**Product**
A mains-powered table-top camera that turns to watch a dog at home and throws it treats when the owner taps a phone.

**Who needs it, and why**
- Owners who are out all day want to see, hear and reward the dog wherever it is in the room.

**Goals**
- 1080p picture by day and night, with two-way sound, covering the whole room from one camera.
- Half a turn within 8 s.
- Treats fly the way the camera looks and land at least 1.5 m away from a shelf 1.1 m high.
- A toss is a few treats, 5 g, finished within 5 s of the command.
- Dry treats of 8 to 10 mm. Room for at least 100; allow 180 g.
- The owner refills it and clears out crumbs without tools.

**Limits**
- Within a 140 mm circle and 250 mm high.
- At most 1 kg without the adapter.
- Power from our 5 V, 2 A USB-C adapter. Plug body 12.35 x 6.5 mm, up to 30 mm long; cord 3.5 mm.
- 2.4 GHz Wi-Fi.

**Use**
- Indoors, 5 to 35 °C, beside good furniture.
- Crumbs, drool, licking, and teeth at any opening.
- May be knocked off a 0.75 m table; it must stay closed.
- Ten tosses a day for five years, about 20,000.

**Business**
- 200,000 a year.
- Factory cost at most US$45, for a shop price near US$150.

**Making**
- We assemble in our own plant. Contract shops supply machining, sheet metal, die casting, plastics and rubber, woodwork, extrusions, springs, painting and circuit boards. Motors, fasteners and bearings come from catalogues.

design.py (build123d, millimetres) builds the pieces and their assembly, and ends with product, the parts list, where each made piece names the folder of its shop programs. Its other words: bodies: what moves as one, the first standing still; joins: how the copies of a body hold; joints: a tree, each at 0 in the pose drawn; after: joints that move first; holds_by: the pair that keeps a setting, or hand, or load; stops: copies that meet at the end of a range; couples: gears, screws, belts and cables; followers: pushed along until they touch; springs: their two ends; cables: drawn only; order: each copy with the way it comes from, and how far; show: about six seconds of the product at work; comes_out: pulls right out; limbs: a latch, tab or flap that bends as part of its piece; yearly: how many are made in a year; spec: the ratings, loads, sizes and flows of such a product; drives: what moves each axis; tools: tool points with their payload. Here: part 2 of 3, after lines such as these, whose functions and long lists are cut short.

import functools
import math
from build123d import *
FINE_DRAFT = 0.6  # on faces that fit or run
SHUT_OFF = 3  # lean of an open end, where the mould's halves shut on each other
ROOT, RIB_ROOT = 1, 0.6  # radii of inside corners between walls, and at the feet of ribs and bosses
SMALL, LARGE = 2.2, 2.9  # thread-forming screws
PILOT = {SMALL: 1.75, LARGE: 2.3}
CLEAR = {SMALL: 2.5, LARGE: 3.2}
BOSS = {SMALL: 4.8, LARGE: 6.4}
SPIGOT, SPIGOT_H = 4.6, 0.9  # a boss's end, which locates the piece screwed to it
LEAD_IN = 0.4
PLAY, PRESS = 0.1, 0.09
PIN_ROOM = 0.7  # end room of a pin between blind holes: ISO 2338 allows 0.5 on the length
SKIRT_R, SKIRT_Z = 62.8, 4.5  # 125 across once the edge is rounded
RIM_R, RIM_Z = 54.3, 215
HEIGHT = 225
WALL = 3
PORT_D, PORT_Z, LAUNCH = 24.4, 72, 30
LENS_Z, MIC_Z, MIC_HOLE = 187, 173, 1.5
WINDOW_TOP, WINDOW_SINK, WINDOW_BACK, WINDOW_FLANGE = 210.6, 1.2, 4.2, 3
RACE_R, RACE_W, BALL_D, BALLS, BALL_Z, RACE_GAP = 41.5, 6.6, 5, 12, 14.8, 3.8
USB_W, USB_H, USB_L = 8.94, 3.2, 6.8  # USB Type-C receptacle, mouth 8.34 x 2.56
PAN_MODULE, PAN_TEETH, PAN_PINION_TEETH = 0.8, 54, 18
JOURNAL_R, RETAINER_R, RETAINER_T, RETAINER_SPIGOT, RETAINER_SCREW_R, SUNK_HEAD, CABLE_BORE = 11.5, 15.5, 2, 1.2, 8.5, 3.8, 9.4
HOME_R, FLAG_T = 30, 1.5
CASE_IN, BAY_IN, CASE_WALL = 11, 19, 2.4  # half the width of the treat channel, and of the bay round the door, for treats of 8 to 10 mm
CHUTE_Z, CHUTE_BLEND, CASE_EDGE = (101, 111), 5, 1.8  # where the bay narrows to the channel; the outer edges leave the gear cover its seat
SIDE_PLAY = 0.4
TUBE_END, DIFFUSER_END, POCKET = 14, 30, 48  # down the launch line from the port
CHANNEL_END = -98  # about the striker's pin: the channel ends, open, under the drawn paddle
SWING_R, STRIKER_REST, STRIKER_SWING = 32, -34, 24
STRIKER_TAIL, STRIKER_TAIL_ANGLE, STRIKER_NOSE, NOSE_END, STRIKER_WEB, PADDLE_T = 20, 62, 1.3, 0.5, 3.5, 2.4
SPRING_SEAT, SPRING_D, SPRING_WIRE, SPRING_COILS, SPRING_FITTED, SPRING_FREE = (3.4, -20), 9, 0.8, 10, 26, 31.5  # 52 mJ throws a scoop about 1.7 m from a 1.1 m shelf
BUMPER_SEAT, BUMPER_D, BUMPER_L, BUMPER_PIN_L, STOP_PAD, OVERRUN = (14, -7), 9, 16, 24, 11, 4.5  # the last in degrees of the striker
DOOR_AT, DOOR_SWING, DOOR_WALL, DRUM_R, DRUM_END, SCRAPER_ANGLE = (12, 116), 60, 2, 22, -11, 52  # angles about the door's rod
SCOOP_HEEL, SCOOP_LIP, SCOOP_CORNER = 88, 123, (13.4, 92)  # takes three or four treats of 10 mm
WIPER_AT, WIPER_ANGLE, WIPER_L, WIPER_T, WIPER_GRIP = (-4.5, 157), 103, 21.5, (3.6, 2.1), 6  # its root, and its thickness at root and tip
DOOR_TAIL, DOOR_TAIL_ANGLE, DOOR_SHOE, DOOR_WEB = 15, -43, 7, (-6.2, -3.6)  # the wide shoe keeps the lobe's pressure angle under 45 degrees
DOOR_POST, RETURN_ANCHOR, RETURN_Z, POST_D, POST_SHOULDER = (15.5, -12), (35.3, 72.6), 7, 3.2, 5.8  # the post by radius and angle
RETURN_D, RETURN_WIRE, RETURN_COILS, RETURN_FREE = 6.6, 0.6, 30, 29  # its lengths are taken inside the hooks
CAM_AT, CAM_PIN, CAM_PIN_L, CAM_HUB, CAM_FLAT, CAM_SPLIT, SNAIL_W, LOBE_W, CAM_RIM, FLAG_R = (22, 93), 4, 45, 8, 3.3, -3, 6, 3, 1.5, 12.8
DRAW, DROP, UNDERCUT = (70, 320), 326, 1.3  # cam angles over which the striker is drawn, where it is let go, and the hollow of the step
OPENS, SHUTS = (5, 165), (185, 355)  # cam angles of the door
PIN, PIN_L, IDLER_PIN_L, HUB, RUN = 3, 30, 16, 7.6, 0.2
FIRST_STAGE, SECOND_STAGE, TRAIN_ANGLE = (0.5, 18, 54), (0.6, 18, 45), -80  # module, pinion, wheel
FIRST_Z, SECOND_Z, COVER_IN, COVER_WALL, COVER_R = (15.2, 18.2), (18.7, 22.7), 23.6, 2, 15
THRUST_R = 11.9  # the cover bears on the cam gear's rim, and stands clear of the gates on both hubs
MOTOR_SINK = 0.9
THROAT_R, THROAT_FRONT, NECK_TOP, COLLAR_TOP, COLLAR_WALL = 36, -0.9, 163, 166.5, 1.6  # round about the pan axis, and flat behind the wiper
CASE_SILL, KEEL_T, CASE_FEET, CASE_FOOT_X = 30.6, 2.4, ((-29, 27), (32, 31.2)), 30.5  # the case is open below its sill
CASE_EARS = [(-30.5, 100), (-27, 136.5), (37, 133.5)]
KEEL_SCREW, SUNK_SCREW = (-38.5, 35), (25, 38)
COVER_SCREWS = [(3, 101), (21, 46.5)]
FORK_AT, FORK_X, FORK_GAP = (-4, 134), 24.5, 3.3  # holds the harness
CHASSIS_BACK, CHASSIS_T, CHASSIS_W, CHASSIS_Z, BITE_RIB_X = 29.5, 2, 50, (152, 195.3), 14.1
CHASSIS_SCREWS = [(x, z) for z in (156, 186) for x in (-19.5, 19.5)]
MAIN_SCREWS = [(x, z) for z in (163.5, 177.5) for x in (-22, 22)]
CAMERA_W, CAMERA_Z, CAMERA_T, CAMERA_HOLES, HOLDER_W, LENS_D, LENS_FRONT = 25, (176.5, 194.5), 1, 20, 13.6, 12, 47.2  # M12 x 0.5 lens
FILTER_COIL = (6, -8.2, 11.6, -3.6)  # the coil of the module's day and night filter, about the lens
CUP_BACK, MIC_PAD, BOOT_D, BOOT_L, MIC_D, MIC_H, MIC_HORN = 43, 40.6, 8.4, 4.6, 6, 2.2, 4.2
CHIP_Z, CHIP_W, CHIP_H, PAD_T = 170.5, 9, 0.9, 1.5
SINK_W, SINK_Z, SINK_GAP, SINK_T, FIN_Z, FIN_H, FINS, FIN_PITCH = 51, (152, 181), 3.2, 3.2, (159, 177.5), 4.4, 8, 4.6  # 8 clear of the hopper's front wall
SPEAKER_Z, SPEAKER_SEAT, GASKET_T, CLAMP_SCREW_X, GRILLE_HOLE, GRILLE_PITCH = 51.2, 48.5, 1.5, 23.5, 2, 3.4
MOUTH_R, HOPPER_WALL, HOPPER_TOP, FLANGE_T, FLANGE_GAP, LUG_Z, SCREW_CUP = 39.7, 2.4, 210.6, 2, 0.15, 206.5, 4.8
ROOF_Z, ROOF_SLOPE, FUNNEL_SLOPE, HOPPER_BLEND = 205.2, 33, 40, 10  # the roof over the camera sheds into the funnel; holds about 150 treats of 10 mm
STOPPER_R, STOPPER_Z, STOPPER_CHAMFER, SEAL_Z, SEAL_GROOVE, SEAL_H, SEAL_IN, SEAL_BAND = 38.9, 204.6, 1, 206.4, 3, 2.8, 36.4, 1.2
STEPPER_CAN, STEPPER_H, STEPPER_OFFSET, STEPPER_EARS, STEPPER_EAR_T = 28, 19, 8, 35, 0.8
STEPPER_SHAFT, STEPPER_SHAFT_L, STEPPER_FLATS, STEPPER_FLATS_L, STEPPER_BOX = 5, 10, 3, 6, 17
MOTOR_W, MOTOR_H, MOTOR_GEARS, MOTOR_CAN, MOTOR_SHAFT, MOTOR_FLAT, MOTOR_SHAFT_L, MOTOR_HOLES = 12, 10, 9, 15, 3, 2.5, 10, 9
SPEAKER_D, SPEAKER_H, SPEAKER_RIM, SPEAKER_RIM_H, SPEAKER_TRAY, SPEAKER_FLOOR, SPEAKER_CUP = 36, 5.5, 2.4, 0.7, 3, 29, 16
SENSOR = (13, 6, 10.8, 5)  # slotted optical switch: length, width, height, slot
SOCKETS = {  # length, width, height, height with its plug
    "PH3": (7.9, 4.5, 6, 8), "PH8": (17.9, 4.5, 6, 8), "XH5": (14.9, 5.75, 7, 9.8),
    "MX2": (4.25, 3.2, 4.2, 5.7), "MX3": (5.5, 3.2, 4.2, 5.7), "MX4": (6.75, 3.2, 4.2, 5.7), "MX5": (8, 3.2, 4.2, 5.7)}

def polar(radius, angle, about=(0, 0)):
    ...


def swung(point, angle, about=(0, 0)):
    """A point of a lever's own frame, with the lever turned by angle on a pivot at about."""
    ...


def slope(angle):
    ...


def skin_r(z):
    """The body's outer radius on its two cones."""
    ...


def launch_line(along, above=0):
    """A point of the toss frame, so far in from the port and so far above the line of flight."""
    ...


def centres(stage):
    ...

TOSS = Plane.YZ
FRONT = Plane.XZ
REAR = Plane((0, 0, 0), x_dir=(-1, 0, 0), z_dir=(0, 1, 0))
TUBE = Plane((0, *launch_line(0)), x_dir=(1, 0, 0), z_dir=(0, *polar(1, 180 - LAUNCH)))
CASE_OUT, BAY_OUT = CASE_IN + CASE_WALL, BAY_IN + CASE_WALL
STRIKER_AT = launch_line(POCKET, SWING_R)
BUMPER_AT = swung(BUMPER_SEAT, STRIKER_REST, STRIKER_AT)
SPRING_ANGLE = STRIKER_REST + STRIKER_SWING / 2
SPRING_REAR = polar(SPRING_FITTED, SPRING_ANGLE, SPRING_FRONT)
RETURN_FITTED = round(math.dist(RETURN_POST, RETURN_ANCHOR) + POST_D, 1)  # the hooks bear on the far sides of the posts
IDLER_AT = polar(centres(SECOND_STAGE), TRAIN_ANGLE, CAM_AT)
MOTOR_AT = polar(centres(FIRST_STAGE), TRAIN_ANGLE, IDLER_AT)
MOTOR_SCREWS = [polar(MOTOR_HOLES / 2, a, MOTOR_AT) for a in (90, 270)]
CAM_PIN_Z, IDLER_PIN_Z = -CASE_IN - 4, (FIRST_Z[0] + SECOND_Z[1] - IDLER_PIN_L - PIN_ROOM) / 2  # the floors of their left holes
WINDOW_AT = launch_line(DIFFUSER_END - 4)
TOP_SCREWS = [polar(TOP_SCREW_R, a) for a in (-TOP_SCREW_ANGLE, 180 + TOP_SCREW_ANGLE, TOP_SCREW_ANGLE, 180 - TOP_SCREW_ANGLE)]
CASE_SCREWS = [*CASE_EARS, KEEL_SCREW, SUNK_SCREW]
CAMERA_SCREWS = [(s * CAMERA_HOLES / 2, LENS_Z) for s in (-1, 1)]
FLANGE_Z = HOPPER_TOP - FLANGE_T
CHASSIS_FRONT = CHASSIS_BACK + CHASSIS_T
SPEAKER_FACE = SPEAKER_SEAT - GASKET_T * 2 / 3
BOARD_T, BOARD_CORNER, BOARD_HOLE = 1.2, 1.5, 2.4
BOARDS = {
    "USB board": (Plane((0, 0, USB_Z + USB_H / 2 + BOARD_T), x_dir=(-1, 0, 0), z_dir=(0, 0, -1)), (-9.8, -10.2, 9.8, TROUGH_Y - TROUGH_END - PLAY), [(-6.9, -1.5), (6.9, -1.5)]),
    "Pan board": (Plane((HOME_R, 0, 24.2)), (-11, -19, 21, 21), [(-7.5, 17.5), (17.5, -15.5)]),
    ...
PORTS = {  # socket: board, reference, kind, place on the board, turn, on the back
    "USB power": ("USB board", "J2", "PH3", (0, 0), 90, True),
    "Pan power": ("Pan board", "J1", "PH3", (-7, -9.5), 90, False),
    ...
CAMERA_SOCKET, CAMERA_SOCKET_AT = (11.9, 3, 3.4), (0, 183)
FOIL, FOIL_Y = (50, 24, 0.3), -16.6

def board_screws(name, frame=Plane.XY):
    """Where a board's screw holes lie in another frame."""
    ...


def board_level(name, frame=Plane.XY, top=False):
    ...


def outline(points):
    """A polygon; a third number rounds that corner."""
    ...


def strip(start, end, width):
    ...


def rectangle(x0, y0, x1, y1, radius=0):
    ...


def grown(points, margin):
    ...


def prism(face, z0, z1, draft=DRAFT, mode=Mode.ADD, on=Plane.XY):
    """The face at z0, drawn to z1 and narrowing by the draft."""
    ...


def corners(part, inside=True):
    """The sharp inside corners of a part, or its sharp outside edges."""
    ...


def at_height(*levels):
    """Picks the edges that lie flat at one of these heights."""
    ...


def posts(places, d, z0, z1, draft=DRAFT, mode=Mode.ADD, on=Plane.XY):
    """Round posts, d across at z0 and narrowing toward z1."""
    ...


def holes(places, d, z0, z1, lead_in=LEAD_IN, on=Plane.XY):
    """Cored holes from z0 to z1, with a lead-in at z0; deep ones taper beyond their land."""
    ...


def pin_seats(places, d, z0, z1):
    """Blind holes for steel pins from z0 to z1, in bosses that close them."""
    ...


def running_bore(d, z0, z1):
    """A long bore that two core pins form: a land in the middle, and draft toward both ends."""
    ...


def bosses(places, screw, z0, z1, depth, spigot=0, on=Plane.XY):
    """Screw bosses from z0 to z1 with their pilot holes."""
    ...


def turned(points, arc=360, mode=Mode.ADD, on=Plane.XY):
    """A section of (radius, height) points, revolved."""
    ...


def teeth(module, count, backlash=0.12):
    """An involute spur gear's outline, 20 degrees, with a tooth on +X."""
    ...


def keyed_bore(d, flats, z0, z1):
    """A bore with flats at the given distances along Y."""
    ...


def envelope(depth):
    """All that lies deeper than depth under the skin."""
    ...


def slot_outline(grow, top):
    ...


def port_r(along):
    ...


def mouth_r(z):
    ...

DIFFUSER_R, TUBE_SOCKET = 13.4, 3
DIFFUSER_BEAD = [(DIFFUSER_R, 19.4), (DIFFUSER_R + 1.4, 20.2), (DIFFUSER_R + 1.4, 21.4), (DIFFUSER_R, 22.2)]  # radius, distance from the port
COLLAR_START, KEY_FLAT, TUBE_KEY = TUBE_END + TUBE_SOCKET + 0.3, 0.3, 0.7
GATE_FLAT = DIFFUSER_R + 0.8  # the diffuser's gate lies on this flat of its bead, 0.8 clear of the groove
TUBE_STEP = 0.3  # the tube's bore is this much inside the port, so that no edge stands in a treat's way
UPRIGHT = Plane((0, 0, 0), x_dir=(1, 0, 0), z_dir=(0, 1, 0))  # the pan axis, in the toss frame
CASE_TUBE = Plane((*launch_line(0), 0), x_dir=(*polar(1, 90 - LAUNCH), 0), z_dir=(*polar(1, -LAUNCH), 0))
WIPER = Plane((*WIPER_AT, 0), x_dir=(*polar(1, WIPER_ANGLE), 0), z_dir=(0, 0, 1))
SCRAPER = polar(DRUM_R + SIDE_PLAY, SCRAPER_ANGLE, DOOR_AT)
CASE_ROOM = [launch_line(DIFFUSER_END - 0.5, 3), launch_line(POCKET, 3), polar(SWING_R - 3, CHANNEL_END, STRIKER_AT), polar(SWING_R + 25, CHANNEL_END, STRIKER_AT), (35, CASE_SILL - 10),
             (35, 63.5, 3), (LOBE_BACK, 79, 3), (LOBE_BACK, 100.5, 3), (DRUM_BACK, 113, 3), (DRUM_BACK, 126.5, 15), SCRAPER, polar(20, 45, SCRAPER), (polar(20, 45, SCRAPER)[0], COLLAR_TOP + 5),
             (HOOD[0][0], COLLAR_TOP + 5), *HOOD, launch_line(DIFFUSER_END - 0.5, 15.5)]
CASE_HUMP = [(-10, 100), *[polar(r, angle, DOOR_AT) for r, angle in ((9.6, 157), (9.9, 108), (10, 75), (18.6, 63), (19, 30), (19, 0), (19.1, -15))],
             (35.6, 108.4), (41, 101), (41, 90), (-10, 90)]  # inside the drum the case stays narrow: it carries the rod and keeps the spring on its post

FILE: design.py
def case_body(grow):
    """The toss case's room, or with a wall grown on it its outside: as wide as the drum above, and as the striker below."""
    narrow, wide, drop = CASE_IN + grow, BAY_IN + grow, grow / 3
    chute = [(0, narrow), (CHUTE_Z[0] - drop, narrow, CHUTE_BLEND - grow), (CHUTE_Z[1] - drop, wide, CHUTE_BLEND + grow), (RIM_Z, wide), (RIM_Z, wide + 2), (0, wide + 2)]
    with BuildPart() as hump:
        prism(grown(CASE_HUMP, -grow), wide + 1, narrow)
        if grow:
            fillet(hump.edges().filter_by(at_height(narrow)), ROOT)
        else:
            prism(rectangle(-SKIRT_R, 0, SKIRT_R, RIM_Z), wide, wide + 1, 0)
            fillet(corners(hump.part).filter_by(at_height(wide)), ROOT)
    with BuildPart() as body:
        prism(grown(CASE_ROOM, grow), 0, wide + 1)
        extrude(Plane.YZ * outline(chute), SKIRT_R, both=True, mode=Mode.SUBTRACT)
        turned([(THROAT_R + grow, SCRAPER[1]), (SKIRT_R, SCRAPER[1]), (SKIRT_R, RIM_Z), (THROAT_R + grow, RIM_Z)], mode=Mode.SUBTRACT, on=UPRIGHT)
        fillet(corners(body.part, inside=False).filter_by(at_height(0), reverse=True), CASE_EDGE if grow else ROOT)
        add(hump.part, mode=Mode.SUBTRACT)
    return body.part


def collar(grow, low, front, draft=FINE_DRAFT):
    """The socket for the hopper's spout, so much outside the throat. The wiper's head closes its front."""
    high = COLLAR_TOP + 10
    with BuildPart() as socket:
        prism(rectangle(front, low, SKIRT_R, high), 0, BAY_IN + grow, draft)
        posts([(0, 0)], 2 * (THROAT_R + grow), low, high, 0, Mode.INTERSECT, UPRIGHT)
    return socket.part


def open_ends():
    """Trims the case at its sill, its mouth, the wiper's slot and the collar. These edges lean, for the mould shuts off along them."""
    jaw, front, crest = swung((WIPER_GRIP, 8), WIPER_ANGLE, WIPER_AT), THROAT_FRONT - CASE_WALL, COLLAR_TOP + BAY_OUT * slope(SHUT_OFF)
    top = [jaw, (front, jaw[1] + (front - jaw[0]) * slope(WIPER_ANGLE - 90)), (front, crest), (SKIRT_R, crest), (SKIRT_R, RIM_Z), (jaw[0], RIM_Z)]
    for end in (rectangle(-CASE_OUT, 0, SKIRT_R, CASE_SILL), strip(launch_line(0), launch_line(COLLAR_START), 2 * DIFFUSER_R + 8), outline(top)):
        prism(end, 0, BAY_OUT + 3, -SHUT_OFF, Mode.SUBTRACT)


def channel(r, start, mode):
    """The round-bottomed treat channel: straight from the exit tube, then curved about the striker's pin."""
    with BuildSketch(mode=Mode.PRIVATE) as section:
        with BuildLine():
            Polyline((-r, 0), (8, 0), (8, r), (0, r))
            RadiusArc((0, r), (-r, 0), -r)
        make_face()
    add(Solid.extrude(CASE_TUBE.offset(start) * section.face(), CASE_TUBE.z_dir * (POCKET - start)), mode=mode)
    add(Solid.revolve(CASE_TUBE.offset(POCKET) * section.face(), CHANNEL_END + 90 + LAUNCH + 4 * (mode == Mode.SUBTRACT), Axis((*STRIKER_AT, 0), (0, 0, 1))), mode=mode)


def motor_outline(margin, radius=0):
    x, y = MOTOR_H / 2 + margin, MOTOR_W / 2 + margin
    return rectangle(MOTOR_AT[0] - x, MOTOR_AT[1] - y, MOTOR_AT[0] + x, MOTOR_AT[1] + y, radius)


def key_flats(flat, play=0):
    """Two flats on the diffuser's bead, which keep it from turning in the case."""
    for side in (-1, 1):
        near, far = side * (DIFFUSER_R + KEY_FLAT + play), side * 2 * DIFFUSER_R
        prism(rectangle(near, -abs(far), far, abs(far)).rotate(Axis.Z, flat), DIFFUSER_BEAD[0][1], DIFFUSER_BEAD[-1][1], 0, Mode.SUBTRACT)


def diffuser_seat():
    """The room that the diffuser takes between the case halves."""
    r = DIFFUSER_R + 0.02
    with BuildPart() as seat:
        turned([(0, COLLAR_START), (r, COLLAR_START), *[(x + (0.2 if x > r else 0.02), z) for x, z in DIFFUSER_BEAD], (r, DIFFUSER_END), (r - 3, DIFFUSER_END + 0.4), (0, DIFFUSER_END + 0.4)])
        key_flats(90, 0.02)
    return seat.part


def inner_walls():
    """What stands on the inside of the case's side wall, with its feet rounded into it."""
    x, knee, end = STRIKER_AT[0] - HUB / 2 - 0.5, DOOR_AT[1] - 14, polar(HUB / 2 + 0.6, 215, DOOR_AT)
    divider = [(x - 2, STRIKER_AT[1] + 0.5), (x, STRIKER_AT[1] + 0.5), (x, knee, ROOT), polar(1, -50, end), polar(1, 130, end), (x - 2, knee + 0.9, ROOT + 2)]
    seat = [(2, -6.5), (2, 6.5), (-3, 6.5), (-3, 4.9), (-0.1, 4.9), (-0.1, -4.9), (-3, -4.9), (-3, -6.5)]
    with BuildPart() as walls:
        prism(rectangle(-SKIRT_R, 0, SKIRT_R, RIM_Z), CASE_IN, CASE_OUT, 0)
        prism(outline(divider), CASE_IN, 0, FINE_DRAFT)  # between the chute and the cam, which runs dry
        prism(outline([swung(p, SPRING_ANGLE, SPRING_REAR) for p in seat]), CASE_IN, 0, FINE_DRAFT)  # pocket for the striker spring
        prism(strip(polar(-3, SPRING_ANGLE, SPRING_REAR), polar(1, SPRING_ANGLE, SPRING_REAR), 1.4), CASE_IN, SPRING_D / 2 + 0.3)
        prism(motor_outline(1.9, 1), CASE_IN, 0, FINE_DRAFT)  # this cell shuts the motor's open gears off from the crumbs
        posts([BUMPER_AT], PIN + 3.8, CASE_IN, BUMPER_L / 2 + PLAY, 2)
        fillet(corners(walls.part).filter_by(at_height(CASE_IN)), RIB_ROOT)
        split(bisect_by=Plane.XY.offset(CASE_IN), keep=Keep.BOTTOM)
    return walls.part


@functools.cache
def case_half():
    """What both halves of the toss case share, on the side Z > 0."""
    (front, sole), jaw = CASE_FEET[0], WIPER_T[0] / 2 + 0.22
    with BuildPart() as case:
        add(case_body(CASE_WALL))
        channel(CASE_OUT, DIFFUSER_END, Mode.ADD)
        turned([(0, COLLAR_START), (15.3, COLLAR_START), (16.9, 19.6), (16.9, 22), (15.7, 23.4), (15.6, DIFFUSER_END + 1.4), (12.4, DIFFUSER_END + 4), (0, DIFFUSER_END + 4)], 180, on=CASE_TUBE)
        add(collar(CASE_WALL + PLAY + COLLAR_WALL, NECK_TOP - 3, THROAT_FRONT - CASE_WALL, SHUT_OFF))
        prism(rectangle(-0.5, -jaw - 3, WIPER_GRIP + 1, jaw + 2.2), 0, BAY_OUT, on=WIPER)
        open_ends()
        prism(outline([(-43, sole, 2), (front + 6, sole), (front + 6, 46), (-43, 54)]), 0, KEEL_T, FINE_DRAFT)
        for y, z in CASE_FEET:  # slotted feet with a gusset
            prism(rectangle(y - 5, z, y + 5, z + 3), 0, CASE_FOOT_X + 4.5, FINE_DRAFT)
            add(Solid.make_loft([rectangle(y - 1.1, z + 1, y + 1.1, 48).outer_wire(), Pos(0, 0, CASE_FOOT_X - 5) * rectangle(y - 0.8, z + 1, y + 0.8, z + 3.5).outer_wire()]))
            with BuildSketch(Plane((y, z, CASE_FOOT_X + 5), x_dir=(0, 0, 1), z_dir=(0, 1, 0)), mode=Mode.PRIVATE) as slot:
                SlotCenterToCenter(10, CLEAR[LARGE])
            extrude(slot.sketch, 4, both=True, mode=Mode.SUBTRACT)
        for ear in CASE_EARS:
            prism(strip(ear, (DOOR_AT[0], ear[1]), 6.8), 0, KEEL_T)
        posts(CASE_EARS, 7.4, 0, KEEL_T)
        add(case_body(0), mode=Mode.SUBTRACT)
        channel(CASE_IN, DIFFUSER_END, Mode.SUBTRACT)
        add(CASE_TUBE * diffuser_seat(), mode=Mode.SUBTRACT)
        add(collar(CASE_WALL + PLAY, NECK_TOP, WIPER_AT[0] - 1), mode=Mode.SUBTRACT)
        prism(rectangle(-1, -jaw, WIPER_GRIP + 1, jaw), 0, BAY_IN - RUN, FINE_DRAFT, Mode.SUBTRACT, WIPER)
        add(inner_walls())
        prism(motor_outline(0.35, RIB_ROOT), 0, CASE_IN, FINE_DRAFT, Mode.SUBTRACT)
        posts([polar(FORK_GAP / 2 + 1.3, side, FORK_AT) for side in (0, 180)], 2.6, BAY_OUT, FORK_X + 3)
        holes([BUMPER_AT], PIN + 0.04, BUMPER_L / 2 + PLAY, (BUMPER_PIN_L + PIN_ROOM) / 2)
        pin_seats([STRIKER_AT, DOOR_AT], PIN, CASE_IN, (PIN_L + PIN_ROOM) / 2)
    return case.part


def make_toss_case_right():
    """The lid of the case, which carries the motor and the gears."""
    with BuildPart() as case:
        add(case_half())
        posts([SUNK_SCREW], 9.8, CASE_IN, 0)
        posts([SUNK_SCREW], 6.6, CASE_OUT, KEEL_T, mode=Mode.SUBTRACT)
        holes(CASE_SCREWS, SPIGOT + PLAY, 0, SPIGOT_H, 0.2)
        holes(CASE_SCREWS, CLEAR[LARGE], 0, KEEL_T, 0)
        prism(motor_outline(PLAY), CASE_IN, CASE_IN + MOTOR_SINK, 0, Mode.SUBTRACT)
        holes([MOTOR_AT], 4.2, CASE_IN + MOTOR_SINK, CASE_OUT, 0)
        holes(MOTOR_SCREWS, 1.8, CASE_OUT, CASE_IN, 0)
        holes([CAM_AT], CAM_HUB + 1.2, CASE_IN, CASE_OUT)
        pin_seats([IDLER_AT], PIN, FIRST_Z[0] - RUN, IDLER_PIN_Z)
        bosses(COVER_SCREWS, SMALL, CASE_OUT, CASE_OUT + 4, 5.2)
        bosses(board_screws("Status board", TOSS), SMALL, CASE_OUT, board_level("Status board", TOSS, True), 6.2)
        posts([WINDOW_AT], 6.6, 18, CASE_IN, 2, Mode.SUBTRACT)  # the status lamps shine in here
    return case.part


def spring_post(place, foot):
    """The door spring's hook drops over its tip, and lies between its shoulder and the right half of the case."""
    tip = CASE_IN - SIDE_PLAY
    posts([place], POST_SHOULDER + 0.2, foot, RETURN_Z - RETURN_WIRE, FINE_DRAFT)
    posts([place], POST_D, RETURN_Z - RETURN_WIRE, tip - 1, 0)
    posts([place], POST_D, tip - 1, tip, 30)
    holes([place], 2.6, foot - CASE_WALL, RETURN_Z - 3, 0)


def make_toss_case_left():
    """The unit is built up in this half, as it lies open."""
    outer, sensor = [*CASE_EARS, KEEL_SCREW], (CAM_AT[0] - FLAG_R, CAM_AT[1])
    with BuildPart() as case:
        add(case_half().mirror(Plane.XY))
        posts(outer, BOSS[LARGE] + 0.2, 0, -8, FINE_DRAFT)
        posts([SUNK_SCREW], BOSS[LARGE] + 0.2, -CASE_IN, 0, FINE_DRAFT)
        posts(CASE_SCREWS, SPIGOT, 0, 0.7, 5)
        holes(CASE_SCREWS, PILOT[LARGE], 0.7, -4, 0.2)
        holes(outer, PILOT[LARGE], -8, -4, 0)
        holes([SUNK_SCREW], PILOT[LARGE], -4, -9, 0)
        pin_seats([CAM_AT], CAM_PIN, -CASE_IN, CAM_PIN_Z)
        prism(strip(RETURN_ANCHOR, polar(5.4, -29, RETURN_ANCHOR), 3), -CASE_IN, 0, FINE_DRAFT)
        spring_post(RETURN_ANCHOR, -CASE_IN)
        prism(motor_outline(0.2, 2), -CASE_IN, -CASE_OUT, mode=Mode.SUBTRACT)
        prism(rectangle(sensor[0] - SENSOR[0] / 2 - 0.4, sensor[1] - SENSOR[1] / 2 - 0.4, sensor[0] + SENSOR[0] / 2 + 0.4, sensor[1] + SENSOR[1] / 2 + 0.4, 0.8),
              -CASE_OUT, -CASE_IN, mode=Mode.SUBTRACT)
        bosses(board_screws("Toss board", TOSS), SMALL, -CASE_OUT, board_level("Toss board", TOSS), 5.8)
    return case.part


def make_gear_cover():
    top, ear = COVER_IN + COVER_WALL, CASE_OUT + 4
    with BuildSketch(mode=Mode.PRIVATE) as room:
        with Locations(Location(CAM_AT, TRAIN_ANGLE)):
            with Locations((centres(SECOND_STAGE) / 2, 0)):
                SlotCenterToCenter(centres(SECOND_STAGE), 2 * COVER_R)
            with Locations((centres(SECOND_STAGE) + centres(FIRST_STAGE) / 2, 0)):
                SlotCenterToCenter(centres(FIRST_STAGE), 14)
        fillet(room.vertices().sort_by_distance((*MOTOR_AT, 0)).filter_by(lambda v: abs(math.dist((v.X, v.Y), IDLER_AT) - COVER_R) < 0.01)[:2], 2 * COVER_WALL)
    with BuildPart() as cover:
        prism(Face(room.face().outer_wire().offset_2d(COVER_WALL)), CASE_OUT, top)
        fillet(cover.edges().filter_by(at_height(top)), ROOT + COVER_WALL)
        for screw, toward in zip(COVER_SCREWS, (CAM_AT, MOTOR_AT)):
            prism(strip(screw, toward, 5.6), ear, ear + 2)
        posts(COVER_SCREWS, 6, ear, ear + 2)
        prism(room.face(), CASE_OUT, COVER_IN, mode=Mode.SUBTRACT)
        fillet(corners(cover.part).filter_by(at_height(COVER_IN)), ROOT)
        holes(COVER_SCREWS, CLEAR[SMALL], ear + 2, ear, 0)
        turned([(THRUST_R - 1.5, COVER_IN), (THRUST_R - 0.5, SECOND_Z[1] + RUN), (THRUST_R + 0.5, SECOND_Z[1] + RUN), (THRUST_R + 1.5, COVER_IN)], on=Plane((*CAM_AT, 0)))
        pin_seats([CAM_AT], CAM_PIN, COVER_IN, CAM_PIN_Z + CAM_PIN_L + PIN_ROOM)
        pin_seats([IDLER_AT], PIN, SECOND_Z[1] + RUN, IDLER_PIN_Z + IDLER_PIN_L + PIN_ROOM)
        fillet(corners(cover.part).filter_by(at_height(top)), ROOT)
        posts([MOTOR_AT], 6, COVER_IN, CASE_IN + MOTOR_SINK + MOTOR_SHAFT_L + 2 * RUN, 2)  # keeps the pinion on its shaft
    return cover.part


def eased(turn, span):
    return (1 - math.cos(math.pi * min(max((turn - span[0]) / (span[1] - span[0]), 0), 1))) / 2


def striker_lift(turn):
    """The snail's law. Its base clears the nose by as much as the bumper gives, so that the bumper takes the blow."""
    return (STRIKER_SWING + OVERRUN) * min(max((turn - DRAW[0]) / (DRAW[1] - DRAW[0]), 0), 1) - OVERRUN


def door_lift(turn):
    return DOOR_SWING * (eased(turn, OPENS) - eased(turn, SHUTS))


def cam_points(pivot, arm, rest, nose, lift, turns):
    """The curve that a lever's round nose follows on a cam that turns clockwise."""
    path = lambda t: Vector(swung(tuple(Vector(polar(arm, rest + lift(t), pivot)) - Vector(CAM_AT))[:2], t))
    return [path(t) + (path(t + 1) - path(t - 1)).normalized().rotate(Axis.Z, 90) * nose for t in turns]


def snail(inset, start=DROP - 360, end=DROP):
    """Its step is hollow, so that the nose, which swings on an arc, falls clear of it."""
    edge = Edge.make_spline(cam_points(STRIKER_AT, STRIKER_TAIL, STRIKER_TAIL_ANGLE, STRIKER_NOSE + inset, striker_lift, [start + k * (end - start) / 44 for k in range(45)]))
    tip, foot = edge @ 1, edge @ 0
    return Wire([edge, Edge.make_three_point_arc(tip, (tip + foot) / 2 + (foot - tip).normalized().rotate(Axis.Z, 90) * UNDERCUT, foot)])


def lobe(inset, start=0, end=360):
    edge = Edge.make_spline(cam_points(DOOR_AT, DOOR_TAIL, DOOR_TAIL_ANGLE, DOOR_SHOE + inset, door_lift, range(start, end, 5)), periodic=end - start == 360)
    return Wire([edge] if edge.is_closed else [edge, Edge.make_line(edge @ 1, edge @ 0)])


def make_cam():
    """Snail and door lobe back to back, with the flag for the cycle switch."""
    with BuildPart() as cam:
        for curve, width, pocket in ((snail, SNAIL_W, (DROP - 385, DROP - 10)), (lobe, -LOBE_W, (55, 315))):
            add(Solid.make_loft([Pos(0, 0, CAM_SPLIT) * curve(0), Pos(0, 0, CAM_SPLIT + width) * curve(0.08)]))
            add(Solid.make_loft([Pos(0, 0, CAM_SPLIT + width) * curve(CAM_RIM, *pocket), Pos(0, 0, CAM_SPLIT + math.copysign(1.4, width)) * curve(CAM_RIM + 0.1, *pocket)]), mode=Mode.SUBTRACT)
        for end in (SECOND_Z[0], RUN - CASE_IN):
            posts([(0, 0)], CAM_HUB + 0.55, CAM_SPLIT, end, FINE_DRAFT)
        turned([(0, SECOND_Z[0]), (CAM_HUB / 2, SECOND_Z[0]), (CAM_HUB / 2, SECOND_Z[1] - 0.3), (CAM_HUB / 2 - 0.2, SECOND_Z[1]), (0, SECOND_Z[1])])  # the gear's seat
        prism(rectangle(-CAM_HUB, CAM_FLAT, CAM_HUB, CAM_HUB), SECOND_Z[1], SECOND_Z[0], 0, Mode.SUBTRACT)
        prism(rectangle(-FLAG_R - FLAG_T / 2, -3.5, -FLAG_R + FLAG_T / 2, 0.5), CAM_SPLIT - 1, RUN - CASE_IN)
        running_bore(CAM_PIN + RUN, RUN - CASE_IN, SECOND_Z[1])
    return cam.part


def dished_gear(module, count, z0, z1, hub):
    """A wheel with a rim, a hub and a thinner web, cored from above."""
    rim = module * (count / 2 - 1.25) - 1.7
    prism(teeth(module, count), z0, z1, 0)
    turned([(hub, z1), (hub + 0.1, z0 + 1.8), (rim - 0.1, z0 + 1.8), (rim, z1)], mode=Mode.SUBTRACT)


def make_cam_gear():
    with BuildPart() as gear:
        dished_gear(SECOND_STAGE[0], SECOND_STAGE[2], *SECOND_Z, CAM_HUB / 2 + 2)
        keyed_bore(CAM_HUB + 0.04, (-CAM_HUB, CAM_FLAT + 0.02), *SECOND_Z)
        posts([polar(8.5, TRAIN_ANGLE)], 2, SECOND_Z[1], SECOND_Z[0], mode=Mode.SUBTRACT)  # timing mark
    return gear.part


def make_reduction_gear():
    with BuildPart() as gear:
        dished_gear(FIRST_STAGE[0], FIRST_STAGE[2], *FIRST_Z, 5.8)
        prism(teeth(*SECOND_STAGE[:2]), FIRST_Z[0] + 1.8, SECOND_Z[1], 0)
        holes([(0, 0)], PIN + RUN, FIRST_Z[0], FIRST_Z[1], 0.3)
        holes([(0, 0)], PIN + RUN, SECOND_Z[1], FIRST_Z[1], 0)
    return gear.part


def make_toss_pinion():
    end = CASE_IN + MOTOR_SINK + MOTOR_SHAFT_L
    with BuildPart() as pinion:
        prism(teeth(*FIRST_STAGE[:2]), FIRST_Z[0] - 0.2, FIRST_Z[1] + 0.4, 0)
        posts([(0, 0)], 6.6, FIRST_Z[1] + 0.4, end)
        keyed_bore(MOTOR_SHAFT - PRESS, (-MOTOR_SHAFT, MOTOR_FLAT - MOTOR_SHAFT / 2), FIRST_Z[0] - 0.2, end)
        posts([(0, 0)], MOTOR_SHAFT + 0.6, FIRST_Z[0] - 0.2, FIRST_Z[0] + 0.6, 45, Mode.SUBTRACT)
    return pinion.part


def make_striker():
    """Built hanging straight down from its pin: paddle, spring seat, stop arm and cam tail."""
    half, tail, tilt = CASE_IN - SIDE_PLAY, STRIKER_TAIL_ANGLE - STRIKER_REST, STRIKER_SWING / 2
    stop = BUMPER_SEAT[1] + BUMPER_D / 2
    seat = [swung(p, tilt, SPRING_SEAT) for p in ((0, -5), (0, -3), (4.5, -2.4), (4.5, 2.4), (0, 3), (0, 5))]
    arm = [swung(p, tail) for p in ((4, -3.2), (14, 0), (STRIKER_TAIL + NOSE_END, 0), (STRIKER_TAIL - 0.5, 3.8), (2, 3))]
    with BuildPart() as striker:
        for side in (-1, 1):
            prism(rectangle(-PADDLE_T / 2, -SWING_R - CASE_IN, PADDLE_T / 2, 0), 0, side * CASE_IN, FINE_DRAFT)
        with BuildSketch(Plane.YZ):
            with Locations((-SWING_R / 2, 0)):
                SlotCenterToCenter(SWING_R, 2 * half)
        extrude(amount=PADDLE_T, both=True, mode=Mode.INTERSECT)
        for side in (-1, 1):
            posts([(0, 0)], HUB, 0, side * (CASE_IN - RUN), FINE_DRAFT)
            prism(outline([(0, 0), (0, -SWING_R - 6), (PADDLE_T / 2 + 0.5, -SWING_R - 6), *seat, (4.5, stop - 1.5), (6, stop), (BUMPER_SEAT[0] + 3, stop), (BUMPER_SEAT[0] + 3, 1), *arm]),
                  0, side * STRIKER_WEB / 2, 0)
            posts([polar(STRIKER_TAIL, tail)], 2 * STRIKER_NOSE, 0, side * STRIKER_WEB / 2, 0)
            prism(rectangle(BUMPER_SEAT[0] - 3, stop, BUMPER_SEAT[0] + 2, stop + 1.4), 0, side * STOP_PAD / 2, 0)
        prism(rectangle(STRIKER_TAIL + NOSE_END, -2, STRIKER_TAIL + 2, 2).rotate(Axis.Z, tail), -STRIKER_WEB, STRIKER_WEB, 0, Mode.SUBTRACT)  # an edge, so that it lets go at once
        running_bore(PIN + RUN, RUN - CASE_IN, CASE_IN - RUN)
    return striker.part

def make_chamber_door():
    """A drum that forms the hopper's floor, with a scoop across it. Rocking forward, it stirs the treats and carries the scoop out under the wiper."""
    lip, corner, heel, part = polar(DRUM_R, SCOOP_LIP), polar(*SCOOP_CORNER), polar(DRUM_R, SCOOP_HEEL), DOOR_WEB[1]
    floor, back = (math.degrees(math.atan2(end[1] - corner[1], end[0] - corner[0])) for end in (lip, heel))
    bore, middle = DRUM_R - DOOR_WALL, DRUM_R - DOOR_WALL / 2
    with BuildSketch(mode=Mode.PRIVATE) as scoop:
        with BuildLine():
            Polyline(polar(DOOR_WALL, back - 90, corner), polar(bore, SCOOP_HEEL - 5))
            RadiusArc(polar(bore, SCOOP_HEEL - 5), polar(bore, DRUM_END), bore)
            Line(polar(bore, DRUM_END), polar(DRUM_R, DRUM_END))
            RadiusArc(heel, polar(DRUM_R, DRUM_END), DRUM_R)
            Polyline(heel, corner, lip, polar(DOOR_WALL, floor + 90, lip), polar(DOOR_WALL, floor + 90, corner))
            RadiusArc(polar(DOOR_WALL, back - 90, corner), polar(DOOR_WALL, floor + 90, corner), DOOR_WALL)
        make_face()
        for place, radius in ((corner, ROOT), (polar(bore, SCOOP_HEEL - 5), ROOT + 0.2)):
            fillet(scoop.vertices().sort_by_distance((*place, 0))[0], radius)
    shoe = polar(DOOR_TAIL, DOOR_TAIL_ANGLE)
    web = [polar(1, 150), polar(HUB / 2 - 1, 260), shoe, polar(DOOR_SHOE - 0.3, 0, shoe), *[polar(middle, angle) for angle in range(DRUM_END + 2, SCOOP_HEEL, 19)],
           polar(1, -60, corner), polar(1, floor + 90, polar(-1, floor, lip))]
    with BuildPart() as door:
        for side in (-1, 1):
            prism(scoop.face(), part, side * (BAY_IN - SIDE_PLAY), FINE_DRAFT)
        rims = door.edges().filter_by(at_height(BAY_IN - SIDE_PLAY, SIDE_PLAY - BAY_IN)).sort_by(lambda edge: (edge @ 0.5).length)[-2:]
        fillet(rims, RIB_ROOT)  # clears the round corner of the case
        prism(outline(web), part, DOOR_WEB[0], 0)
        fillet(corners(door.part).filter_by(at_height(*DOOR_WEB)).filter_by(lambda edge: edge.length > DOOR_WALL), ROOT)
        for side in (-1, 1):
            prism(strip((0, 0), polar(1, -60, corner), DOOR_WALL), part, side * (CASE_IN - SIDE_PLAY), FINE_DRAFT)  # closes the way between scoop and hub
            posts([(0, 0)], HUB, part, side * (CASE_IN - RUN), FINE_DRAFT)
        posts([shoe], 2 * DOOR_SHOE, part, DOOR_WEB[0], 0)
        spring_post(polar(*DOOR_POST), DOOR_WEB[0] + CASE_WALL)
        running_bore(PIN + RUN, RUN - CASE_IN, CASE_IN - RUN)
    return door.part


def make_wiper():
    """The soft front wall of the throat. It holds back what stands above the scoop, and gives way before a treat is nipped."""
    root, tip = WIPER_T[0] / 2, WIPER_T[1] / 2
    half = [(-WIPER_L, tip), (-1.6, root), (-0.5, root + 0.7), (-0.5, root), (WIPER_GRIP, root), (WIPER_GRIP, root + 0.9), (WIPER_GRIP + 2, root + 0.6)]
    with BuildPart() as wiper:
        with BuildSketch():
            add(outline(half + [(x, -y) for x, y in half[::-1]]))
        extrude(amount=BAY_IN - SIDE_PLAY, both=True)
    return wiper.part


def make_bumper():
    with BuildPart() as bumper:
        Cylinder(BUMPER_D / 2, BUMPER_L)
        Hole(PIN / 2 - 0.15)  # stretched over its pin
        chamfer(bumper.edges().filter_by(GeomType.CIRCLE), LEAD_IN)
    return bumper.part


def coil(d, wire, length):
    with BuildPart() as spring:
        Cylinder(d / 2, length, align=(Align.CENTER, Align.CENTER, Align.MIN))
        Hole(d / 2 - wire)
    return spring.part


def make_striker_spring():
    return coil(SPRING_D, SPRING_WIRE, SPRING_FITTED)


def make_door_spring():
    return coil(RETURN_D, RETURN_WIRE, RETURN_FITTED)


def make_exit_tube():
    """Z points out of the port; the mouth follows the inside of the shell, and the other end sits on the diffuser."""
    r, end, mouth = DIFFUSER_R + 0.02, TUBE_END + TUBE_SOCKET, -8
    section = [(port_r(mouth) - TUBE_STEP, mouth), (r + 0.2, mouth), (r + 0.45, TUBE_END - 2.5), (r + 1.45, TUBE_END - 0.5), (r + 1.5, end), (r + 0.3, end), (r, end - LEAD_IN), (r - 0.03, TUBE_END), (port_r(TUBE_END) - TUBE_STEP, TUBE_END)]
    with BuildPart() as tube:
        turned([(radius, -s) for radius, s in section])
        prism(rectangle(-4.6, r - TUBE_KEY, 4.6, r + 0.5), -TUBE_END, -end + LEAD_IN, 0)  # the flat that clocks its slanted mouth
        add(TUBE.location.inverse() * envelope(WALL + 0.4), mode=Mode.INTERSECT)
    return tube.part


def make_diffuser():
    """A milky length of the treat tube, lit from outside by the status lamps. Z points into the body."""
    with BuildPart() as ring:
        turned([(port_r(TUBE_END) - TUBE_STEP - 0.1, TUBE_END), (DIFFUSER_R - 0.07, TUBE_END), *DIFFUSER_BEAD, (DIFFUSER_R - 0.09, DIFFUSER_END), (CASE_IN + 0.15, DIFFUSER_END)])
        key_flats(0)
        prism(rectangle(-DIFFUSER_R, GATE_FLAT, DIFFUSER_R, 2 * DIFFUSER_R), TUBE_END, DIFFUSER_END, 0, Mode.SUBTRACT)
        prism(rectangle(-DIFFUSER_R, -2 * DIFFUSER_R, DIFFUSER_R, TUBE_KEY + 0.02 - DIFFUSER_R), TUBE_END, TUBE_END + TUBE_SOCKET - 0.2, 0, Mode.SUBTRACT)  # keys the exit tube
    return ring.part


# ---- Hopper
def roof_z(y, grow):
    """The roof over the camera, on the treats' side or so far under it."""
    return ROOF_Z - (y + MOUTH_R) * slope(ROOF_SLOPE) - grow / math.cos(math.radians(ROOF_SLOPE))


def hopper_body(grow, top):
    """The hopper's room, or with a wall grown on it its outside. Its spout has the throat's section, and its corners are round, so that no crumb lodges."""
    low, spout, front = NECK_TOP + 0.5, grow - RUN, THROAT_FRONT + RUN - grow
    knee = COLLAR_TOP + 2 - grow / 2
    half = [(BAY_IN + spout - 0.1, low), (BAY_IN + spout, knee, 1.5 * HOPPER_WALL - grow), (RIM_R, knee + (RIM_R - BAY_IN) * slope(FUNNEL_SLOPE)), (RIM_R, HEIGHT)]
    with BuildPart() as body:
        turned([(0, low), (THROAT_R + spout - 0.1, low), (THROAT_R + spout, knee, HOPPER_BLEND), (mouth_r(STOPPER_Z) + grow, STOPPER_Z, HOPPER_BLEND), (mouth_r(top) + grow, top), (0, top)],
               on=Plane.XY.rotated((0, 0, -90)))
        extrude(FRONT * outline(half + [(-x, *rest) for x, *rest in half[::-1]]), RIM_R, both=True, mode=Mode.INTERSECT)
        bay = [(front - 0.3, roof_z(front - 0.3, grow), 5 - grow), (-RIM_R, roof_z(-RIM_R, grow)), (-RIM_R, low), (front, low)]  # room for the camera
        extrude(TOSS * outline(bay), RIM_R, both=True, mode=Mode.SUBTRACT)
        fillet(corners(body.part, inside=False).filter_by(at_height(low, top), reverse=True), (HOPPER_WALL + grow) / 2)
    return body.part


def make_hopper():
    """Its flange closes the top of the body, so that nothing spilt gets past it."""
    rim = lambda z: (skin_r(z) - WALL - FLANGE_GAP, z)
    with BuildPart() as window:
        prism(slot_outline(WINDOW_FLANGE + FLANGE_GAP, HOPPER_TOP + 1), CHASSIS_FRONT, RIM_R, 0, on=FRONT)
        add(envelope(WINDOW_BACK + FLANGE_GAP), mode=Mode.SUBTRACT)
    with BuildPart() as hopper:
        add(hopper_body(HOPPER_WALL, FLANGE_Z))
        turned([(0, FLANGE_Z), rim(FLANGE_Z), rim(HOPPER_TOP), (0, HOPPER_TOP)])
        fillet(corners(hopper.part).filter_by(at_height(FLANGE_Z)), ROOT)
        posts(TOP_SCREWS, SCREW_CUP + 3, FLANGE_Z, LUG_Z, 2)
        add([window.part, hopper_body(0, HOPPER_TOP)], mode=Mode.SUBTRACT)
        posts([(0, 0)], 2 * MOUTH_R + 1.2, HOPPER_TOP, HOPPER_TOP - 1.2, 35, Mode.SUBTRACT)
        holes(TOP_SCREWS, SCREW_CUP, HOPPER_TOP, LUG_Z + FLANGE_T, 0)
        holes(TOP_SCREWS, CLEAR[SMALL], HOPPER_TOP, LUG_Z, 0)
    return hopper.part


def make_shield_foil():
    """Bright copper under the hopper's roof, which throws the heat sink's radiation back."""
    with BuildPart() as foil:
        with BuildSketch():
            RectangleRounded(*FOIL[:2], 3)
        extrude(amount=FOIL[2])
    return foil.part


# ---- Camera bay and speaker
BOOT_SEAT = MIC_PAD + 0.3 - BOOT_L
HOLDER_FRONT = CUP_BACK - 2.2


def make_camera_chassis():
    mic, lamp = [(0, MIC_Z)], board_screws("Infrared board", FRONT)
    with BuildPart() as ribs:  # they back the window's flange against a dog's bite
        for x in (-BITE_RIB_X, BITE_RIB_X):
            prism(rectangle(x - 0.8, MIC_Z - 4, x + 0.8, CHASSIS_Z[1] - 1), CHASSIS_FRONT, RIM_R, FINE_DRAFT)
        add(FRONT.location.inverse() * envelope(WINDOW_BACK + 0.3), mode=Mode.INTERSECT)
    with BuildPart() as chassis:
        prism(rectangle(-CHASSIS_W / 2, CHASSIS_Z[0], CHASSIS_W / 2, CHASSIS_Z[1], 3), CHASSIS_BACK, CHASSIS_FRONT)
        add(ribs.part)
        posts(lamp, BOSS[SMALL], CHASSIS_BACK, CHASSIS_BACK - 2.5)
        bosses(MAIN_SCREWS, SMALL, CHASSIS_BACK, board_level("Main board", FRONT), 8)
        bosses(lamp, SMALL, CHASSIS_FRONT, board_level("Infrared board", FRONT), 5.8)
        posts(CAMERA_SCREWS, BOSS[SMALL], CHASSIS_FRONT, CHASSIS_FRONT + 4)
        holes(CAMERA_SCREWS, PILOT[SMALL], CHASSIS_BACK, CHASSIS_FRONT + 4, 0.2)
        posts(mic, BOOT_D + 2.8, CHASSIS_FRONT, BOOT_SEAT + 2.2)
        holes(mic, BOOT_D - 0.2, BOOT_SEAT + 2.2, BOOT_SEAT, 0.3)
        posts(mic, BOOT_D - 1.8, CHASSIS_BACK, BOOT_SEAT, mode=Mode.SUBTRACT)
        side = HOLDER_W / 2 + PLAY
        prism(rectangle(-side, LENS_Z - side, side, LENS_Z + side, 1), CHASSIS_BACK, CHASSIS_FRONT + 4, FINE_DRAFT, Mode.SUBTRACT)
        prism(Pos(0, LENS_Z) * rectangle(*[edge + way * 0.3 for edge, way in zip(FILTER_COIL, (-1, -1, 1, 1))]), CHASSIS_BACK, CHASSIS_FRONT + 4, FINE_DRAFT, Mode.SUBTRACT)
        prism(rectangle(-4, CHASSIS_Z[0] - 1, 4, CHASSIS_Z[0] + 8, 1), CHASSIS_FRONT, CHASSIS_BACK, mode=Mode.SUBTRACT)  # for the infrared board's plug
        holes(CHASSIS_SCREWS, CLEAR[SMALL], CHASSIS_BACK, CHASSIS_FRONT, 0)
    return chassis.part


def make_microphone_boot():
    r, bore = BOOT_D / 2, MIC_D / 2 - 0.1
    with BuildPart() as boot:
        turned([(bore + 0.3, 0), (r - 0.3, 0), (r, 0.4), (r, BOOT_L - 1), (r - 1, BOOT_L), (MIC_HORN / 2, BOOT_L), (MIC_HORN / 2, MIC_H + 1), (bore, MIC_H + 1), (bore, 0.4)])
    return boot.part


def foam_ring(outer, inner, thickness):
    with BuildPart() as ring:
        with BuildSketch():
            Circle(outer / 2)
            Circle(inner / 2, mode=Mode.SUBTRACT)
        extrude(amount=thickness)
    return ring.part


BAFFLE = (LENS_D + 6.4, LENS_D - 0.4, 3)
GASKET = (SPEAKER_D + 0.2, SPEAKER_D - 6, GASKET_T)
PAD = (CHIP_W + 1, CHIP_W + 1, PAD_T)


def make_light_baffle():
    return foam_ring(*BAFFLE)


def make_speaker_gasket():
    return foam_ring(*GASKET)


def make_thermal_pad():
    with BuildPart() as pad:
        with BuildSketch():
            RectangleRounded(*PAD[:2], 1)
        extrude(amount=PAD_T)
    return pad.part


def make_heat_sink():
    """Built on the main board's top face."""
    top, middle = SINK_GAP + SINK_T, sum(FIN_Z) / 2
    with BuildPart() as sink:
        prism(rectangle(-SINK_W / 2, SINK_Z[0], SINK_W / 2, SINK_Z[1], 4), SINK_GAP, top, 3)
        for k in range(FINS):
            with BuildSketch(mode=Mode.PRIVATE) as fin:
                with Locations(((k - (FINS - 1) / 2) * FIN_PITCH, middle)):
                    SlotOverall(FIN_Z[1] - FIN_Z[0], 2.2, rotation=90)
            prism(fin.face(), top, top + FIN_H, 3)
        pad, face = PAD[0] / 2 + PLAY, CHIP_H + PAD_T * 0.8
        prism(rectangle(-pad - 1.6, CHIP_Z - pad - 1.6, pad + 1.6, CHIP_Z + pad + 1.6, 2.5), SINK_GAP, face - 0.5, 5)
        prism(rectangle(-pad, CHIP_Z - pad, pad, CHIP_Z + pad, 1), face - 0.5, face, 5, Mode.SUBTRACT)  # locates the thermal pad
        posts(MAIN_SCREWS, 6.2, SINK_GAP, 0, 4)
        posts(MAIN_SCREWS, 3.1, top, 0, 2.5, Mode.SUBTRACT)
    return sink.part


def make_speaker_clamp():
    """Presses the speaker's rim, and centres it; Z points into the body."""
    r, screws = SPEAKER_D / 2, [(x, 0) for x in (-CLAMP_SCREW_X, CLAMP_SCREW_X)]
    with BuildPart() as clamp:
        with BuildSketch(mode=Mode.PRIVATE) as ears:
            SlotCenterToCenter(2 * CLAMP_SCREW_X, 7)
        prism(ears.face(), 2, 4)
        turned([(0, -2.6), (r + 1.8, -2.6), (r + 1.9, 2), (r + 1.8, 4), (0, 4)])
        turned([(0, -2.6), (r + 0.6, -2.6), (r + 0.25, -2), (r + 0.2, 0), (r - 1.6, 0), (r - 1.6, 1.6), (r - 0.2, 4), (0, 4)], mode=Mode.SUBTRACT)
        holes(screws, CLEAR[SMALL], 4, 2, 0)
    return clamp.part


def bare_board(name):
    _, edges, screws = BOARDS[name]
    with BuildPart() as board:
        prism(rectangle(*edges, BOARD_CORNER), 0, BOARD_T, 0)
        holes(screws, BOARD_HOLE, 0, BOARD_T, 0)
    return board.part


def make_usb_board():
    return bare_board("USB board")


def make_pan_board():
    return bare_board("Pan board")


def make_toss_board():
    return bare_board("Toss board")


def make_status_board():
    return bare_board("Status board")


def make_infrared_board():
    return bare_board("Infrared board")


def make_main_board():
    return bare_board("Main board")


UP, DOWN = (Align.CENTER, Align.CENTER, Align.MIN), (Align.CENTER, Align.CENTER, Align.MAX)


def make_screw(d, length, head, high, point):
    """A pan head screw with a cross recess."""
    with BuildPart() as screw:
        turned([(0, -length), (d * (0.1 if point > 1 else 0.38), -length), (d / 2, point - length), (d / 2, 0), (head / 2, 0), (head / 2, high * 0.55), (head / 3, high), (0, high)])
        with Locations((0, 0, high)):
            Box(head * 0.5, d * 0.2, high, mode=Mode.SUBTRACT)
            Box(d * 0.2, head * 0.5, high, mode=Mode.SUBTRACT)
    return screw.part


def make_tapping_screw(d, length):
    return make_screw(d, length, round(1.9 * d, 1), round(0.83 * d, 2), 0.8 * d)


def make_sunk_screw(d, length):
    with BuildPart() as screw:
        turned([(0, -length), (d * 0.1, -length), (d / 2, 0.8 * d - length), (d / 2, (d - SUNK_HEAD) / 2), (SUNK_HEAD / 2, 0), (0, 0)])
        Box(SUNK_HEAD * 0.5, d * 0.2, d * 0.8, mode=Mode.SUBTRACT)
        Box(d * 0.2, SUNK_HEAD * 0.5, d * 0.8, mode=Mode.SUBTRACT)
    return screw.part


def make_pin(d, length):
    with BuildPart() as pin:
        Cylinder(d / 2, length, align=UP)
        chamfer(pin.edges().filter_by(GeomType.CIRCLE), d / 10)
    return pin.part


def make_ball():
    with BuildPart() as ball:
        Sphere(BALL_D / 2)
    return ball.part


def make_stepper():
    with BuildPart() as motor:
        with Locations((0, -STEPPER_OFFSET, 0)):
            Cylinder(STEPPER_CAN / 2, STEPPER_H, align=DOWN)
        fillet(motor.edges().group_by(Axis.Z)[0], 0.8)
        with BuildSketch():
            with Locations((0, -STEPPER_OFFSET)):
                SlotOverall(STEPPER_EARS + 7, 7)
                with GridLocations(STEPPER_EARS, 1, 2, 1):
                    Circle(2.1, mode=Mode.SUBTRACT)
        extrude(amount=-STEPPER_EAR_T)
        Cylinder(4.5, 1.5, align=UP)
        Cylinder(STEPPER_SHAFT / 2 + 0.05, 12, mode=Mode.SUBTRACT)
    return motor.part


def make_stepper_cover():
    with BuildPart() as cover:
        prism(rectangle(-7.3, -STEPPER_OFFSET - STEPPER_BOX, 7.3, -STEPPER_OFFSET, 1), 1 - STEPPER_H, -1.5, 0)
        posts([(0, -STEPPER_OFFSET)], STEPPER_CAN, 0, -STEPPER_H, 0, Mode.SUBTRACT)
    return cover.part


def make_stepper_shaft():
    with BuildPart() as shaft:
        posts([(0, 0)], STEPPER_SHAFT, -5.5, STEPPER_SHAFT_L, 0)
        with Locations(*[(0, side * (STEPPER_FLATS + STEPPER_SHAFT) / 2, STEPPER_SHAFT_L) for side in (-1, 1)]):
            Box(STEPPER_SHAFT, STEPPER_SHAFT, STEPPER_FLATS_L, align=DOWN, mode=Mode.SUBTRACT)
    return shaft.part


def make_gearmotor():
    end = -MOTOR_GEARS - MOTOR_CAN
    with BuildPart() as motor:
        Box(MOTOR_W, MOTOR_H, 1.5, align=DOWN)
        with Locations((0, 0, 1 - MOTOR_GEARS)):
            Box(MOTOR_W, MOTOR_H, 1, align=DOWN)
        posts([(s * (MOTOR_W / 2 - 1.1), s * (1.1 - MOTOR_H / 2)) for s in (-1, 1)], 2, -0.5, 0.5 - MOTOR_GEARS, 0)
        posts([(-1.8, -1.8)], 5.8, 0.8 - MOTOR_GEARS, 4 - MOTOR_GEARS, 0)
        Cylinder(2, 0.8, align=UP)
        Cylinder(MOTOR_SHAFT / 2 + 0.03, 4, mode=Mode.SUBTRACT)
        holes([(s * MOTOR_HOLES / 2, 0) for s in (-1, 1)], 1.6, 0, -2, 0)
        with BuildSketch(Plane.XY.offset(-MOTOR_GEARS)):
            Circle(MOTOR_W / 2)
            Rectangle(MOTOR_W + 1, MOTOR_H, mode=Mode.INTERSECT)
        extrude(amount=-MOTOR_CAN)
        posts([(0, 0)], 5, end, end - 1, 0)
        with Locations((-4, 0, end), (4, 0, end)):
            Box(0.4, 1.8, 3, align=DOWN)
    return motor.part


def make_gearmotor_shaft():
    with BuildPart() as shaft:
        posts([(0, 0)], MOTOR_SHAFT, -4.5, MOTOR_SHAFT_L, 0)
        prism(rectangle(-MOTOR_SHAFT, MOTOR_FLAT - MOTOR_SHAFT / 2, MOTOR_SHAFT, MOTOR_SHAFT), 1, MOTOR_SHAFT_L, 0, Mode.SUBTRACT)
        posts([(0, 0)], 7, -4.5, -1.7, 0)
    return shaft.part


def make_speaker():
    rim, floor, back = SPEAKER_D / 2 - SPEAKER_RIM - 0.8, SPEAKER_FLOOR / 2, -SPEAKER_RIM_H - 0.5
    with BuildPart() as basket:
        turned([(0, -SPEAKER_TRAY), (floor, -SPEAKER_TRAY), (rim, -SPEAKER_RIM_H), (rim + 0.8, -SPEAKER_RIM_H), (rim + 0.8, 0), (SPEAKER_D / 2, 0), (SPEAKER_D / 2, back), (rim + 0.5, back),
                (floor + 0.4, -SPEAKER_TRAY - 0.5), (SPEAKER_CUP / 2, -SPEAKER_TRAY - 0.5), (SPEAKER_CUP / 2, -SPEAKER_H, 0.5), (0, -SPEAKER_H)])
        with PolarLocations((SPEAKER_CUP + SPEAKER_FLOOR) / 4, 6):
            Hole(1.5)
        with Locations((0, -(SPEAKER_CUP + SPEAKER_FLOOR) / 4, -SPEAKER_TRAY - 0.5)):
            Box(6, 5.5, 0.8, align=DOWN)  # solder tags
    return basket.part


def make_speaker_cone():
    rim, dome = SPEAKER_D / 2 - SPEAKER_RIM, SPEAKER_CUP * 0.36
    line = [(rim, -SPEAKER_RIM_H), (rim - 3, -SPEAKER_RIM_H), (dome, 0.6 - SPEAKER_TRAY), (dome / 2, 1.7 - SPEAKER_TRAY), (0, 2 - SPEAKER_TRAY)]
    with BuildPart() as cone:
        turned(line + [(r, z + 0.25) for r, z in line[::-1]])
    return cone.part


def make_microphone():
    with BuildPart() as can:
        Cylinder(MIC_D / 2, MIC_H, align=UP)
        fillet(can.edges().group_by(Axis.Z)[-1], 0.25)
        posts([(0, 0)], 4.4, MIC_H, MIC_H + 0.2, 0)
        posts([(-1.1, 0), (1.1, 0)], 1.3, 0, -0.2, 0)
    return can.part


def make_sensor_board():
    """The camera module's board, with the header that plugs into the main board."""
    back = CHASSIS_BACK - CAMERA_T
    with BuildPart() as board:
        prism(rectangle(-CAMERA_W / 2, CAMERA_Z[0], CAMERA_W / 2, CAMERA_Z[1], 1.5), back, CHASSIS_BACK, 0)
        holes(CAMERA_SCREWS, 2.4, back, CHASSIS_BACK, 0)
        with Locations((*CAMERA_SOCKET_AT, back)):
            Box(*CAMERA_SOCKET[:2], back - board_level("Main board", FRONT) - CAMERA_SOCKET[2], align=DOWN)
    return board.part


def make_lens_barrel():
    r = LENS_D / 2
    with BuildPart() as lens:
        prism(rectangle(-HOLDER_W / 2, -HOLDER_W / 2, HOLDER_W / 2, HOLDER_W / 2, 1.2), CHASSIS_BACK, HOLDER_FRONT, 0)
        prism(rectangle(*FILTER_COIL, 0.8), CHASSIS_BACK, CHASSIS_BACK + 7, 0)
        turned([(0, HOLDER_FRONT), (r, HOLDER_FRONT), (r, LENS_FRONT - 0.3),
                (r - 0.3, LENS_FRONT), (r - 1.2, LENS_FRONT), (r - 2.4, LENS_FRONT - 1.4), (0, LENS_FRONT - 1.4)])
    return lens.part


def make_lens_glass():
    with BuildPart() as glass:
        with BuildSketch(Plane.XZ):
            with BuildLine():
                Polyline((0, 1.2), (0, 0), (LENS_D / 2 - 2.5, 0))
                TangentArc((0, 1.2), (LENS_D / 2 - 2.5, 0), tangent=(1, 0))
            make_face()
        revolve(axis=Axis.Z)
    return glass.part


def make_block(length, width, height):
    with BuildPart() as block:
        Box(length, width, height, align=UP)
    return block.part


def make_optical_switch():
    with BuildPart() as switch:
        Box(*SENSOR[:3], align=UP)
        with Locations((0, 0, 3)):
            Box(SENSOR[3], SENSOR[1], SENSOR[2], align=UP, mode=Mode.SUBTRACT)
    return switch.part


def make_usb_socket():
    with BuildPart() as socket:
        with BuildSketch(Plane.XZ) as shell:
            with Locations((0, USB_H / 2)):
                RectangleRounded(USB_W, USB_H, 1.5)
        extrude(amount=USB_L)
        with BuildSketch(Plane.XZ):
            with Locations((0, USB_H / 2)):
                RectangleRounded(8.34, 2.56, 1.2)
                Rectangle(6.7, 0.7, mode=Mode.SUBTRACT)
        extrude(amount=6.2, mode=Mode.SUBTRACT)
    return socket.part


def plug_outline(kind, tight=0):
    length, width = SOCKETS[kind][0] / 2 - 0.5, SOCKETS[kind][1] / 2 - 0.5 + tight / 2
    return outline([(-length, -width), (-0.6, -width), (-0.6, -width - 0.5), (0.6, -width - 0.5), (0.6, -width), (length, -width), (length, width), (-length, width)])


def make_socket(kind):
    with BuildPart() as socket:
        Box(*SOCKETS[kind][:3], align=UP)
        prism(plug_outline(kind), 1.4, SOCKETS[kind][2], 0, Mode.SUBTRACT)
    return socket.part


def make_plug(kind):
    """A crimp housing with its key."""
    length, width, high, mated = SOCKETS[kind]
    with BuildPart() as plug:
        prism(plug_outline(kind, PRESS / 2), 1.4, high, 0)
        with Locations((0, 0, high)):
            Box(length, width - 0.6, mated - high, align=UP)
    return plug.part


# ---- Placing
FLIP = Rot(180, 0, 0)


def at(place, z=0, turn=0, on=Plane.XY):
    return on.location * Pos(*place, z) * Rot(0, 0, turn)


def on_board(name, place, turn=0, back=False):
    return at(place, 0, turn, BOARDS[name][0]) * (Rot(0, 180, 0) if back else Pos(0, 0, BOARD_T))


def port(name):
    board, _, _, place, turn, back = PORTS[name]
    return on_board(board, place, turn, back)


def ports(kind):
    return [name for name, row in PORTS.items() if row[2] == kind]


def along(point, angle, z=0):
    """A frame in the toss unit whose Z lies in the plane of the levers."""
    return TOSS.location * Plane((*point, z), x_dir=(0, 0, 1), z_dir=(*polar(1, angle), 0)).location


def mesh_turn(count, toward):
    """Turns a gear so that a gap faces the given way."""
    return toward + 180 / count


CAM_GEAR_PHASE = (TRAIN_ANGLE % (360 / SECOND_STAGE[2])) * SECOND_STAGE[2] / SECOND_STAGE[1]
REDUCTION_TURN = mesh_turn(SECOND_STAGE[1], TRAIN_ANGLE + 180) + CAM_GEAR_PHASE
REDUCTION_PHASE = ((TRAIN_ANGLE - REDUCTION_TURN) % (360 / FIRST_STAGE[2])) * FIRST_STAGE[2] / FIRST_STAGE[1]
TOSS_PINION_TURN = mesh_turn(FIRST_STAGE[1], TRAIN_ANGLE + 180) + REDUCTION_PHASE
PAN_PINION_TURN = mesh_turn(PAN_PINION_TEETH, 0)
FOOT_FACE = 3 - (CASE_FOOT_X - 2) * slope(FINE_DRAFT)
SPEAKER_PLACE = at((0, SPEAKER_Z), SPEAKER_FACE, on=REAR)
